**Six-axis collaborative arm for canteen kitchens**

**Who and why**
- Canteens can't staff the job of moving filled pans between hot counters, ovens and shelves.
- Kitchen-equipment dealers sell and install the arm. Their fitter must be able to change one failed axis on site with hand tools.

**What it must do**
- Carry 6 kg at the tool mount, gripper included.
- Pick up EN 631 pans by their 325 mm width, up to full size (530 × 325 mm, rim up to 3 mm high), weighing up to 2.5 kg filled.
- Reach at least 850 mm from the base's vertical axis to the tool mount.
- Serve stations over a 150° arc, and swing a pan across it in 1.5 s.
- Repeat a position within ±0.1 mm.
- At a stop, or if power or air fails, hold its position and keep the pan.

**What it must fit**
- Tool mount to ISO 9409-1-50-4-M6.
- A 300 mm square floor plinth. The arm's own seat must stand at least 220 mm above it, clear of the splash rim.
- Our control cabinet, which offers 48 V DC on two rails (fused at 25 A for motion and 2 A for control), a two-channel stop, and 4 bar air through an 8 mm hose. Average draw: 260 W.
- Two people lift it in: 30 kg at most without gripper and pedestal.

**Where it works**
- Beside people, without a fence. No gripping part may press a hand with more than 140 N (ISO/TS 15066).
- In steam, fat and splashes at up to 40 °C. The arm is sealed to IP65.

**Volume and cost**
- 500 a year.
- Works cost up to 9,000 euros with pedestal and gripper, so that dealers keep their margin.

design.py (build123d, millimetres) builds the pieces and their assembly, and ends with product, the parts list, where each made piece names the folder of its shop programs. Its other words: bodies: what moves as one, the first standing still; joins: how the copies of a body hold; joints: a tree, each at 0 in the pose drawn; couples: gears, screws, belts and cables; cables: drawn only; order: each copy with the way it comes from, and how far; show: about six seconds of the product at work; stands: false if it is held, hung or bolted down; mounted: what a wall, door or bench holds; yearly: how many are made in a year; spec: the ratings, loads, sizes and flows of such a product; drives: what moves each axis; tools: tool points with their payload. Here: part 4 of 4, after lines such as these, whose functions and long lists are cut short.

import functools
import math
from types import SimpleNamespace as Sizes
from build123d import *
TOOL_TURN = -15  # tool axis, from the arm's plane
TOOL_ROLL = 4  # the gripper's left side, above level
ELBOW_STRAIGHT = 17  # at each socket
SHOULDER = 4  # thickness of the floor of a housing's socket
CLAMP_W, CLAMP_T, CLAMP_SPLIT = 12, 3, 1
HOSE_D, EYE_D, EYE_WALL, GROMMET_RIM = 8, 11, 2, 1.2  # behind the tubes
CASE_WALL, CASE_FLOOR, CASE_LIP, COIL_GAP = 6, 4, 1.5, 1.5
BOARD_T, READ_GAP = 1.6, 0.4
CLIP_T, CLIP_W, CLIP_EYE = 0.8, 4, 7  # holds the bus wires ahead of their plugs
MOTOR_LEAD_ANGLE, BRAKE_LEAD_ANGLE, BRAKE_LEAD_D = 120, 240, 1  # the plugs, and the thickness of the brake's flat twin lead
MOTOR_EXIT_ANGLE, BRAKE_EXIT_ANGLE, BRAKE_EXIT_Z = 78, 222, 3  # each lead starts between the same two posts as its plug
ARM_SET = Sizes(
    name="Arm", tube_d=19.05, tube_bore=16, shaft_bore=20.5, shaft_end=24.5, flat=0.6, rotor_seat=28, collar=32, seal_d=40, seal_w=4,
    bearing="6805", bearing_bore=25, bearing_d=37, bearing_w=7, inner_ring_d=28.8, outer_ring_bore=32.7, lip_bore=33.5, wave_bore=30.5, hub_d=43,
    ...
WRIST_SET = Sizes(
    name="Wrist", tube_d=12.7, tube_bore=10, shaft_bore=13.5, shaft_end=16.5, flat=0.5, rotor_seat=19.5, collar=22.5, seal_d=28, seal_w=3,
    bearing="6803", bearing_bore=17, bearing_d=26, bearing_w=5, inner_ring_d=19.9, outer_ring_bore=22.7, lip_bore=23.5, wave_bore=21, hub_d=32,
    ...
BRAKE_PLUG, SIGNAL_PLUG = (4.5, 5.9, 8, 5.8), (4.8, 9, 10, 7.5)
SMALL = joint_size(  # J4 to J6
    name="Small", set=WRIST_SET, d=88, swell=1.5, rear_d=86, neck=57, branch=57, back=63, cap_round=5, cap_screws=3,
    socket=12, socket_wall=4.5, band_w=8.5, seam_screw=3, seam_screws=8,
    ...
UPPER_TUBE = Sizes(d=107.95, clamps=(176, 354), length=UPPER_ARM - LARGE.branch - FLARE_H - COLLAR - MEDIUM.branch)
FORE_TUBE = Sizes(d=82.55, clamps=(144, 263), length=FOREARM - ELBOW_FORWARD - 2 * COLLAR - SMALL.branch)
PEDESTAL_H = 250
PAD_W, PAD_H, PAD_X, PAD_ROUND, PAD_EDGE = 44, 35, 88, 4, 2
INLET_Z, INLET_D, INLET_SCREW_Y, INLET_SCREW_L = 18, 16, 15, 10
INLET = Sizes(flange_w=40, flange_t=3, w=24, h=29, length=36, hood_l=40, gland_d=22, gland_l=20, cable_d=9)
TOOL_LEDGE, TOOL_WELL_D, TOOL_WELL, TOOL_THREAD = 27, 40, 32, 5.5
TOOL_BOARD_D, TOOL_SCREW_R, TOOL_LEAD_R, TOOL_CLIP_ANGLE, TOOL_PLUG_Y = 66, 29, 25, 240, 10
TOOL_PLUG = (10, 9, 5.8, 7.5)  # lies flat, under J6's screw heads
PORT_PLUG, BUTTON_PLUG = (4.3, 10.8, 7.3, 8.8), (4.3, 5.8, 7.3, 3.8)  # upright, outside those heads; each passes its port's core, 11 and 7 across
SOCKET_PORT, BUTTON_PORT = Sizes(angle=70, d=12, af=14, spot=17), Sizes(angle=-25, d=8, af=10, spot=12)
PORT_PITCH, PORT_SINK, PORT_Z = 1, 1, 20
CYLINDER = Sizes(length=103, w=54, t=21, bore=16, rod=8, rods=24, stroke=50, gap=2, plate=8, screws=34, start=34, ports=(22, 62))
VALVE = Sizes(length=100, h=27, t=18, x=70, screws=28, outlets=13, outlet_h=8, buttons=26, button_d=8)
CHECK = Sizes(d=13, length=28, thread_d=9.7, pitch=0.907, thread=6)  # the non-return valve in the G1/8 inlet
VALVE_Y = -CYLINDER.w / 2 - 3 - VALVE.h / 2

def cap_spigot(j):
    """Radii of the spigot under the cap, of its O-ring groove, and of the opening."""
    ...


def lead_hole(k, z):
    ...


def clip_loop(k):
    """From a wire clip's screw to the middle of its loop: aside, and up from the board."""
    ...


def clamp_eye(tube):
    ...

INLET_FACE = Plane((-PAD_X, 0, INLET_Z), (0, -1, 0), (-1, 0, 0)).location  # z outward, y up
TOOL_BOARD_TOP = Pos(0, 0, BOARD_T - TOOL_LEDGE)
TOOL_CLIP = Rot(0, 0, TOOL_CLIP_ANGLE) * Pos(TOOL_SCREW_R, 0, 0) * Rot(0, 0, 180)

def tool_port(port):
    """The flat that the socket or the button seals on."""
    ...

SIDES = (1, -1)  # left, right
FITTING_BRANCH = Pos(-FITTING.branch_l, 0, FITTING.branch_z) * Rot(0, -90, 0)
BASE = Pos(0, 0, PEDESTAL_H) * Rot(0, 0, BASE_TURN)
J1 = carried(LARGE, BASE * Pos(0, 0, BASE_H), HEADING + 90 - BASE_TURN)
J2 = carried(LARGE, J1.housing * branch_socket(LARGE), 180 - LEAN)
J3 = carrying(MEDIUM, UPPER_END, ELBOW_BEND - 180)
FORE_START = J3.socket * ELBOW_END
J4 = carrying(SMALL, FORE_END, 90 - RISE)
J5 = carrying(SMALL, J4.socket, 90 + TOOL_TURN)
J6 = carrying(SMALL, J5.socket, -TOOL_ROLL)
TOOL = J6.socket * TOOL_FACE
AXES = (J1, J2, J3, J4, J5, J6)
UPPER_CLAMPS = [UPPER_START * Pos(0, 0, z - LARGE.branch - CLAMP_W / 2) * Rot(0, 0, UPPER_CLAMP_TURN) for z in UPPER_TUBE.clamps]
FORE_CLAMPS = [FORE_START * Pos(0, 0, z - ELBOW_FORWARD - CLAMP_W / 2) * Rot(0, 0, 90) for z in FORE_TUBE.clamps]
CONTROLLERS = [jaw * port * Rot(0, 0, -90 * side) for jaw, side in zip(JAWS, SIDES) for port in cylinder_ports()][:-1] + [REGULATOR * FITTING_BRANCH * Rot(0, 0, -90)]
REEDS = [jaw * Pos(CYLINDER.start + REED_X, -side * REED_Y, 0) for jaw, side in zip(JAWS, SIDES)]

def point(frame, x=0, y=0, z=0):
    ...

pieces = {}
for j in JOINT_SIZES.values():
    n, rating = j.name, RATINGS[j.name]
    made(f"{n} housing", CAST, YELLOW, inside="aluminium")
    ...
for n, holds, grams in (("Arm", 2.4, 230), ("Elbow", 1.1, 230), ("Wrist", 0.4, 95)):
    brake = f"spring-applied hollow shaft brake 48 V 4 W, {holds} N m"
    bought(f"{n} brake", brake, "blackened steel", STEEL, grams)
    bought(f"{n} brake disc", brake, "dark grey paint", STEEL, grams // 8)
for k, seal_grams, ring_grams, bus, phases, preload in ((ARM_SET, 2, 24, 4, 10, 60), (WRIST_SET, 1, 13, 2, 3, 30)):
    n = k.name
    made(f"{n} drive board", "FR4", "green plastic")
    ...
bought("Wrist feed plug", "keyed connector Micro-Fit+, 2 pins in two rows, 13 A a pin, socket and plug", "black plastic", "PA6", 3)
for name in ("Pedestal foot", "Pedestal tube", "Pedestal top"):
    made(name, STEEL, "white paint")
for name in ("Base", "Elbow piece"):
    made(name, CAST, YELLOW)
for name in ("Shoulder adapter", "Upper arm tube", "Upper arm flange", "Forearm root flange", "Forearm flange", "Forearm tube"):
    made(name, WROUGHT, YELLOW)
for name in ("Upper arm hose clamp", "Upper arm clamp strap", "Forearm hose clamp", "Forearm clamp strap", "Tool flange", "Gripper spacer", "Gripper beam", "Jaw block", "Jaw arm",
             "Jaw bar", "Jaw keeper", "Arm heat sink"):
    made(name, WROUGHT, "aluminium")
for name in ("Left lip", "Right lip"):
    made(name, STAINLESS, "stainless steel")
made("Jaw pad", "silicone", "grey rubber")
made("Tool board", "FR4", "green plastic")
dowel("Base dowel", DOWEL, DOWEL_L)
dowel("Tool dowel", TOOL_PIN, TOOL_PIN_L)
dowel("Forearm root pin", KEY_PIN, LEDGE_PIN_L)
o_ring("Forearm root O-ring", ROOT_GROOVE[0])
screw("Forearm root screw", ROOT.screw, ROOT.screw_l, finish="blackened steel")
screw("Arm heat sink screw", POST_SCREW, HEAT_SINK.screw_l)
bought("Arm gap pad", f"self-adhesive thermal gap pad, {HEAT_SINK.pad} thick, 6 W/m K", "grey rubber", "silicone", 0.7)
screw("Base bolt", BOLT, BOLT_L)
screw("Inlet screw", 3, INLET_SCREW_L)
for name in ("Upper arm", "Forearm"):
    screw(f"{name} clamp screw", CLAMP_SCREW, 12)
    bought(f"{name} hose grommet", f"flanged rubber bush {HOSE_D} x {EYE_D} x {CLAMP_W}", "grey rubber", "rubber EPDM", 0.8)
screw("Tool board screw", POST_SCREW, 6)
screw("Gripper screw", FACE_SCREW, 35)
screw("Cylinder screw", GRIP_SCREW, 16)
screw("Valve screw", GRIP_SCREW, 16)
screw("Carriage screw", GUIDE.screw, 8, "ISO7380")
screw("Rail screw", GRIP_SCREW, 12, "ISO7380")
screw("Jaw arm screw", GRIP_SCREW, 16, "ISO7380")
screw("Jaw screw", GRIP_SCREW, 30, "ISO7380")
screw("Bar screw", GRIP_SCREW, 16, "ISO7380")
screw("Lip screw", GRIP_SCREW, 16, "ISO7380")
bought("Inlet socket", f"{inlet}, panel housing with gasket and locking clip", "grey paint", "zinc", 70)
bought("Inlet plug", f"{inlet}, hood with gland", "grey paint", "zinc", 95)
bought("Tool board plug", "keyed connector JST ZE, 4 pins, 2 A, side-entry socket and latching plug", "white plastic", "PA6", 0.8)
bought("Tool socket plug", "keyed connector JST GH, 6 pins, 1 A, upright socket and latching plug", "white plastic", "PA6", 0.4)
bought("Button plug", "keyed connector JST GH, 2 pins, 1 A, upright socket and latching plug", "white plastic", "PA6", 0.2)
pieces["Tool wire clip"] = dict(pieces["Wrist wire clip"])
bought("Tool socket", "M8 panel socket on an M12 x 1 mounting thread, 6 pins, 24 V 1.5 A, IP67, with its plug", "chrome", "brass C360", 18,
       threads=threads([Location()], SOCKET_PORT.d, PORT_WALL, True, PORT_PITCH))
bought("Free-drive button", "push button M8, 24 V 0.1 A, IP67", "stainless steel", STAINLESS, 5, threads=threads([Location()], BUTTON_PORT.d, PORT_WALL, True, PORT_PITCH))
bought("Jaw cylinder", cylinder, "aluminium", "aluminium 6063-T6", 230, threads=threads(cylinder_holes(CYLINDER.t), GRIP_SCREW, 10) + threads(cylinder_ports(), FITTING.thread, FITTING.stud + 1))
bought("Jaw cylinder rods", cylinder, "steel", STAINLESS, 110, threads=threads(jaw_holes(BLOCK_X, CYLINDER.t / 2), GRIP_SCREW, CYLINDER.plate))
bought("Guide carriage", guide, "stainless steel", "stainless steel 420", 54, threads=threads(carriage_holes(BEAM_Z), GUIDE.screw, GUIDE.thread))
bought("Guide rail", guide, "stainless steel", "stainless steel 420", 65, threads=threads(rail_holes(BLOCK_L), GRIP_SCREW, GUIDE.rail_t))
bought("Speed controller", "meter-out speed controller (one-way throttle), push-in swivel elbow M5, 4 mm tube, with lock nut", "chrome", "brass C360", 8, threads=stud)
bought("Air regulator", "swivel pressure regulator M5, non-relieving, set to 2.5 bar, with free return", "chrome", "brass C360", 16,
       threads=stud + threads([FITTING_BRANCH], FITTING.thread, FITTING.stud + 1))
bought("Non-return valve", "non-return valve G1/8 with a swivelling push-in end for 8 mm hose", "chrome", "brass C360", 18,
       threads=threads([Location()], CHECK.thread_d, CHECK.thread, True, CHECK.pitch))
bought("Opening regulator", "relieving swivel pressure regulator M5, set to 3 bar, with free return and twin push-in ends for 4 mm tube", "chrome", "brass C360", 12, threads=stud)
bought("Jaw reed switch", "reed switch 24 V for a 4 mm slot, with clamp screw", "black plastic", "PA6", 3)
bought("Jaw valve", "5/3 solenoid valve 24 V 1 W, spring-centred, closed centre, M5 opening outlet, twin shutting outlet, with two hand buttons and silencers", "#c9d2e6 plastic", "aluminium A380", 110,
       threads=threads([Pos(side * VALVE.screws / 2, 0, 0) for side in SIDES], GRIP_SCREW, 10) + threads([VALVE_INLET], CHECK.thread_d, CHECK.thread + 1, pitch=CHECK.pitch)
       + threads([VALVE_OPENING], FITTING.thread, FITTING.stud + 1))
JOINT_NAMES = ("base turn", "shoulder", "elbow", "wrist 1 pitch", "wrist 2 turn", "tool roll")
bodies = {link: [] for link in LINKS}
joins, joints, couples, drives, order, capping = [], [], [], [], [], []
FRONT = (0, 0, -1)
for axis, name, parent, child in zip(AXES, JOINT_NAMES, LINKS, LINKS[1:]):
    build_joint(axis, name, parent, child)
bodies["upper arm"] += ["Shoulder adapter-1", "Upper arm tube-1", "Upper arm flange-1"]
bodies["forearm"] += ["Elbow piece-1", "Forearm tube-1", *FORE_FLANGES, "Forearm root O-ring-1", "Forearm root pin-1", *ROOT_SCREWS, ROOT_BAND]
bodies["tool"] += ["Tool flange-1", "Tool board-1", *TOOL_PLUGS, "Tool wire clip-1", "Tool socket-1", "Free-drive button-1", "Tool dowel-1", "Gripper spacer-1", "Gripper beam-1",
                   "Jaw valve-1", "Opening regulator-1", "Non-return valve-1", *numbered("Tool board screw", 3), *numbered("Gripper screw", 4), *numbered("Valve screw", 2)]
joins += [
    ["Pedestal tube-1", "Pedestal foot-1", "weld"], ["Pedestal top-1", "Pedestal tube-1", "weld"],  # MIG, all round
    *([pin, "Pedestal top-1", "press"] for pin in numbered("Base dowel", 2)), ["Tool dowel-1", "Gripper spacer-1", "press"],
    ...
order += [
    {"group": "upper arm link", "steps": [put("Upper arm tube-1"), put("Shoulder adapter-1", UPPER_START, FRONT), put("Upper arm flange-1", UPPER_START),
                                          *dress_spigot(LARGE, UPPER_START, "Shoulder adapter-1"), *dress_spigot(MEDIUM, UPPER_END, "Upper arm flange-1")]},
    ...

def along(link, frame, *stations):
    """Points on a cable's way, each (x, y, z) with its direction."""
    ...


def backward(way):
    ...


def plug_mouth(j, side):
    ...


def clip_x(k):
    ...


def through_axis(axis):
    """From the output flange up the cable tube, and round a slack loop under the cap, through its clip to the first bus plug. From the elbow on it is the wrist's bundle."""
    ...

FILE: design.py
def into_branch(axis):
    """From the second bus plug through its clip, over the board's flat, down beside the motor and out along the branch."""
    j, (x, y, z) = axis.size, plug_mouth(axis.size, 1)
    k, bend, turn = j.set, 3 * j.set.bus_d + 0.5, math.radians(70)
    clear, beside = clip_x(k) + CLIP_W / 2, j.stator_d / 2 + CASE_WALL + k.bus_d / 2 + 1
    c, s, drop = math.cos(turn), math.sin(turn), min(beside - 1, cap_spigot(j)[2] - k.bus_d / 2)
    return along(axis.housing_link, axis.housing, ((x, y, z), (1, 0, 0)), ((clear, y, z), (1, 0, 0)), ((clear + bend * s, y - bend * (1 - c), z), (c, -s, 0)),
                 ((drop, y - 1.7 * bend, z - bend), (0.1, 0, -1)), ((beside, 0, j.neck + bend), (0, 0, -1)), ((beside + bend, 0, j.neck), (1, 0, 0)))


def signal_tails(axis):
    """The three thin wires, drawn as one, leave each bundle at its clip and drop into the signal plug."""
    j, k = axis.size, axis.size.set
    (x, y), top, start = k.signal_at, j.z_board + BOARD_T + SIGNAL_PLUG[2], clip_x(k) - CLIP_W / 2
    return [cable(THIN_WIRE, "white plastic", along(
        axis.housing_link, axis.housing, ((start, side * k.bus_at[1], plug_mouth(j, side)[2] + 1), (-1, 0, 0.6)),
        (((start + x) / 2 - 1, side * (k.bus_at[1] + y) / 2, top + 3), (-0.5, side * 0.6, 0.4)), ((x, side * y, top), (0, 0, -1)))) for side in (-1, 1)]


def into_tool():
    """From J6's cable tube round a slack bow over the tool board, through its clip and into its plug."""
    aside, up = clip_loop(WRIST_SET)
    frame, bow = J6.socket * TOOL_BOARD_TOP * TOOL_CLIP, (TOOL_SCREW_R - aside) / 2
    return along("tool", frame, ((TOOL_SCREW_R - 1, 8, up + 1), (-0.2, 1, 0)), ((aside + bow, 7 + bow, up + 1), (-1, 0, 0)),
                 ((aside, 7, up), (0, -1, 0)), ((aside, TOOL_PLUG[0] / 2 - TOOL_PLUG_Y, up), (0, -1, 0)))


def cable(d, finish, *ways):
    return {"d": d, "finish": finish, "through": [station for way in ways for station in way]}


def leads(axis):
    """The motor's three wires, bunched in their grommet and then side by side, and the brake's twin lead.
    They run beside the brake's body, which is wider than the encoder ring, and are too short to reach over it."""
    j, k, up, link = axis.size, axis.size.set, (0, 0, 1), axis.housing_link
    turned = lambda angle: axis.housing * Rot(0, 0, angle)
    phases, pitch, bend, mouth = [], k.lead_d + 0.1, 3 * k.lead_d + 0.5, j.z_board - k.motor_plug[2]
    for n in (-1, 0, 1):
        bunched, r = axis.housing * lead_hole(k, 0) * Rot(0, 0, 90 - 120 * n) * Pos(pitch / math.sqrt(3), 0, 0), k.lead_r + n * pitch
        phases.append(cable(k.lead_d, "orange rubber", along(link, bunched, ((0, 0, j.z_floor - COIL_GAP), up), ((0, 0, j.z_brake), up)),
                            along(link, turned(MOTOR_EXIT_ANGLE), ((r - 1, bend + pitch * (0.6 - 0.9 * abs(n)), j.z_brake + bend), (-0.1, 1, 0))),
                            along(link, turned(MOTOR_LEAD_ANGLE), ((r, -bend, mouth - bend), (0, 1, 0)), ((r, 0, mouth), up))))
    return phases + [cable(BRAKE_LEAD_D, "blue rubber", along(link, turned(BRAKE_EXIT_ANGLE), ((k.brake_d / 2, 0, j.z_brake + BRAKE_EXIT_Z), (0.7, 0.6, 0.4))),
                           along(link, turned(BRAKE_LEAD_ANGLE), ((k.brake_plug_r, 0, j.z_board - BRAKE_PLUG[2]), up)))]


def port_lead(port):
    """Out along the tool flange's wall, back in a loop, and down into its plug; unplugged, it reaches well past the flange's mouth."""
    wall, bend, top = SMALL.spigot_r - SHOULDER, 3 * THIN_WIRE + 0.5, BOARD_T - TOOL_LEDGE + PORT_PLUG[2]
    here, far = (J6.socket * Rot(0, 0, port.angle - turn) for turn in (0, 45))
    return cable(THIN_WIRE, "black rubber", along("tool", here, ((wall, 0, -PORT_Z), (-1, 0, 0)), ((wall - bend, -bend, -PORT_Z), (-0.1, -1, 0))),
                 along("tool", far, ((wall - bend, 0, top + 2), (0, -1, 0.1)), ((wall - 2 * bend, -bend, top + 3), (-1, 0, 0.1)), ((TOOL_LEAD_R, 0, top + bend), (0, 1, 0))),
                 along("tool", here, ((TOOL_LEAD_R, -bend, top + bend), (0, 1, 0)), ((TOOL_LEAD_R, 0, top), FRONT)))


def eyes(link, frames, tube):
    return [station for frame in frames for station in along(link, frame * clamp_eye(tube), ((0, 0, 0), (0, 0, 1)), ((0, 0, CLAMP_W), (0, 0, 1)))]


def jaw_tube(controller, outlet, depth):
    """From a speed controller to the valve's twin shutting outlet, or to the opening regulator's twin ends."""
    x, _, _ = start = point(TOOL.inverse() * controller * FITTING_BRANCH)
    port = VALVE.x + outlet * VALVE.outlets + math.copysign(2.2, x)
    end = port, VALVE_Y, CYLINDER.t - VALVE.t - VALVE.outlet_h
    if x > 0:
        way = [((x, -27, -depth), (0, 0, -1)), (((x + port) / 2, (VALVE_Y - 27) / 2, -depth - 16), (port - x, VALVE_Y + 27, 0)), ((port, VALVE_Y, -depth), (0, 0, 1))]
    else:
        way = [((x + 25, VALVE_Y - 12, -depth), (1, 0, -0.2)), ((port - 16, VALVE_Y - 12, -depth - 4), (1, 0.2, 0))]
    return cable(4, "black plastic", along("tool", TOOL, (start, (0, -1, 0)), *way, (end, (0, 0, 1))))


FLOOR = Location()
GLAND = INLET.length + INLET.hood_l + INLET.gland_l
THIN_WIRE, TOOL_BUNDLE = 1, 2.5
# Two rails come from the controller's cabinet through the inlet, and run J1 > J2 > J3 > J4 > J5 > J6. The cabinet's earth ends on the inlet's metal housing.
# The leads between the joints are loose fine-stranded PTFE wires, which bear a full turn each way; a clip holds each end, and each lead's onward plug passes the cable tubes.
#   Motor rail, 48 V, 25 A fuse in the cabinet, by the bus plugs: it feeds the bridges and nothing else. 2 x 1.3 mm2 a pole as far as J3, and 1.3 mm2 on to J4.
#     Each wrist board has a 10 A fuse behind its feed plug, which no other lead fits, and 1 mm2 goes on. The controller shares the current out among the axes, 8 A at most to the wrist.
#     The braking resistor stays on the arm's side of the stop contactors, and each board has a clamp diode.
#   Control rail, 48 V, 1 A, 2 A fuse in the cabinet, with the RS-485 pair by the signal plugs, on 0.2 mm2; it goes on, with a 0 V wire, to the tool board.
#     A suppressor array guards the pair at each of these plugs.
#     It alone feeds the brakes and, on each drive board, 12 V 0.3 A for the gate drivers and 3.3 V 0.1 A for the controller, the transceiver and both read heads.
#   The two-channel stop is of category 1: the motors halt the arm and hold it while the brakes close, and after 0.5 s a safety timer opens both rails.
#     No motor can feed the control rail, so the gate drivers then die and all six brakes close, whatever the controllers do; so they do in a power cut.
#     To free a person, a hold-to-run key on the cabinet closes the control rail alone: the bridges stay without supply, and the brakes are opened one at a time.
#   Motors: the board's three-phase bridge, by the orange wires; 16 A rated and 32 A peak (J1, J2) and 10 and 20 A (J3) on 1.5 mm2 and three pins a phase,
#     4 and 8 A (J4 to J6) on 0.5 mm2 and one pin. A thermistor beside each bridge cuts the current back.
#     Shut in their housings, all six motors give their joints' rated torque at 16 to 17 kPa in the air gap. An amplifier reads each phase's shunt at its pads.
#   Brakes: the board's low-side switch, 0.1 A, by the blue twin lead. The coil freewheels through a diode and a suppressor in series, so the brake closes in about 20 ms.
#   Encoders: two read heads, soldered under the board.
#   Tool board, from the control rail: 24 V 0.5 A to the M8 socket, with two outputs for the valve's coils and two inputs for the reed switches; one input for the button.
#     The reed switches' leads and the coils meet the tool cable in the valve's plugs, whose terminals aren't drawn
#   Air, 4 bar from the cabinet's locked regulator and its dump valve, which the stop opens: the hose along the arm, the non-return valve, which keeps the jaws shut
#     if the supply fails, the jaw valve, the 3 bar regulator on its opening outlet, and four tubes to the cylinders' speed controllers. A jaw moves only while its coil is on. At a stop or power cut the spool
#     centres and shuts all ports, so the jaws halt where they are and keep their pan. The valve's opening button then vents the shutting side, and they pull apart by hand.
#     The hose slides in its bushes and swivels at the valve. While it is fitted, the controller keeps the base within half a turn and the three wrist axes
#     within half a turn between them; the ranges stated are the bare arm's
cables = [
    cable(INLET.cable_d, "#aeb1b8 rubber", along("base", BASE * INLET_FACE, ((0, 0, GLAND), (0, 0, 1))), along("base", FLOOR * Pos(0, 0, PEDESTAL_H), *(
        ((-178, -122, 42), (0.55, -1, 0.45)), ((-122, -158, 54), (1, -0.2, 0)), ((-48, -160, 34), (1, 0, -0.5)), ((38, -135, -42), (0.6, 0.2, -1)),
        ((70, -150, -190), (0.2, -0.3, -1)), ((145, -210, INLET.cable_d / 2 - PEDESTAL_H), (1, -0.4, 0))))),
    cable(ARM_SET.bus_d, "black rubber", along("base", BASE, ((-PAD_X, 0, INLET_Z), (1, 0, 0)), ((-16, 0, INLET_Z - 1), (1, 0, 0))), through_axis(J1)),
    cable(ARM_SET.bus_d, "black rubber", into_branch(J1), through_axis(J2)),
    cable(ARM_SET.bus_d, "black rubber", into_branch(J2), backward(into_branch(J3))),
    cable(WRIST_SET.bus_d, "black rubber", backward(through_axis(J3)), along("forearm", FORE_START, ((0, 0, -ELBOW_STRAIGHT), (0, 0, 1))), backward(into_branch(J4))),
    cable(WRIST_SET.bus_d, "black rubber", backward(through_axis(J4)), backward(into_branch(J5))),
    cable(WRIST_SET.bus_d, "black rubber", backward(through_axis(J5)), backward(into_branch(J6))),
    cable(TOOL_BUNDLE, "black rubber", backward(through_axis(J6)), into_tool()),
    *(lead for axis in AXES for lead in leads(axis) + signal_tails(axis)),
    port_lead(SOCKET_PORT), port_lead(BUTTON_PORT),
    cable(4, "black rubber", along("tool", J6.socket * tool_port(SOCKET_PORT), ((0, 0, 22), (0, 0, 1))), along("tool", TOOL, (
        (VALVE.x + 45, VALVE_Y / 2, -32), (0, -1, 0.2)), ((VALVE.x + 40, VALVE_Y, CYLINDER.t - VALVE.t + 0.5), (0, 0, 1)))),
    cable(2.5, "black rubber", along("tool", REEDS[0], ((5, 0, 0), FRONT)), along("tool", TOOL, ((VALVE.x - 38, VALVE_Y, CYLINDER.t - VALVE.t + 0.5), (0, 0, 1)))),
    cable(2.5, "black rubber", along("tool", REEDS[1], ((5, 0, 0), FRONT)), along("tool", TOOL, (
        (-20, VALVE_Y - 4, -10), (1, 0, 0)), ((VALVE.x - 43, VALVE_Y, CYLINDER.t - VALVE.t + 0.5), (0, 0, 1)))),
    cable(HOSE_D, "dark grey plastic",
          along("base", FLOOR, ((20, 300, HOSE_D / 2), (0, -1, 0)), ((10, 160, 120), (0, -0.2, 1)), ((-10, 150, 290), (-0.3, 0, 1))),
          along("turret", FLOOR, ((-90, 165, 415), (-0.6, -0.1, 0.8))),
          along("upper arm", FLOOR, ((-160, 105, 505), (-0.45, -0.65, 0.6))), eyes("upper arm", UPPER_CLAMPS, UPPER_TUBE),
          along("upper arm", FLOOR, ((-228, -70, 775), (0.3, -0.4, 0.85))), along("forearm", FLOOR, ((-185, -112, 838), (0.7, -0.35, 0.6))), eyes("forearm", FORE_CLAMPS, FORE_TUBE),
          along("forearm", FLOOR, ((-92, 35, 945), (0, 0.6, -0.8))), along("wrist 1", FLOOR, ((-105, 40, 870), (-0.25, 0.1, -1))), along("wrist 2", FLOOR, ((-160, 100, 805), (-0.45, 0.9, 0))),
          along("tool", TOOL, ((VALVE.x, VALVE_Y, -55), (0, 0.25, 1)), ((VALVE.x, VALVE_Y, CYLINDER.t - VALVE.t - CHECK.length), (0, 0, 1)))),
    *(jaw_tube(*tube) for tube in zip(CONTROLLERS, 2 * SIDES, 2 * (22, 28))),
]

product = {
    "name": "Six-axis collaborative kitchen arm",
    "yearly": 500,
    "pieces": pieces,
    "bodies": bodies,
    "joins": joins,
    "joints": joints,
    "couples": couples,
    "drives": drives,
    "tools": [{"on": "Tool flange-1", "at": point(TOOL), "payload_kg": 6}],  # with the gripper, which leaves 3 kg for the pan and its food
    "cables": cables,
    "order": order,
    "show": [
        {"move": {"left jaw": 45, "right jaw": 45}, "seconds": 0.5},
        {"move": {"shoulder": 45, "elbow": 15, "wrist 1 pitch": 60, "wrist 2 turn": -TOOL_TURN, "tool roll": TOOL_ROLL}, "seconds": 1.3},
        {"move": {"left jaw": 0, "right jaw": 0}, "seconds": 0.5},
        {"move": {"base turn": -100, "shoulder": 20, "elbow": 5, "wrist 1 pitch": 25, "wrist 2 turn": 45}, "seconds": 1.5},
        {"move": {"tool roll": -50}, "seconds": 0.8},
        {"move": {name: 0 for name in JOINT_NAMES}, "seconds": 1.4},
    ],
    "stands": False,
    "mounted": ["Pedestal foot-1"],
    "spec": {
        "grams": 37000,
        "volts": 48, "watts": 260, "ip": 65,
        "mates": [["Tool flange-1", "PCD 50"]],
    },
}
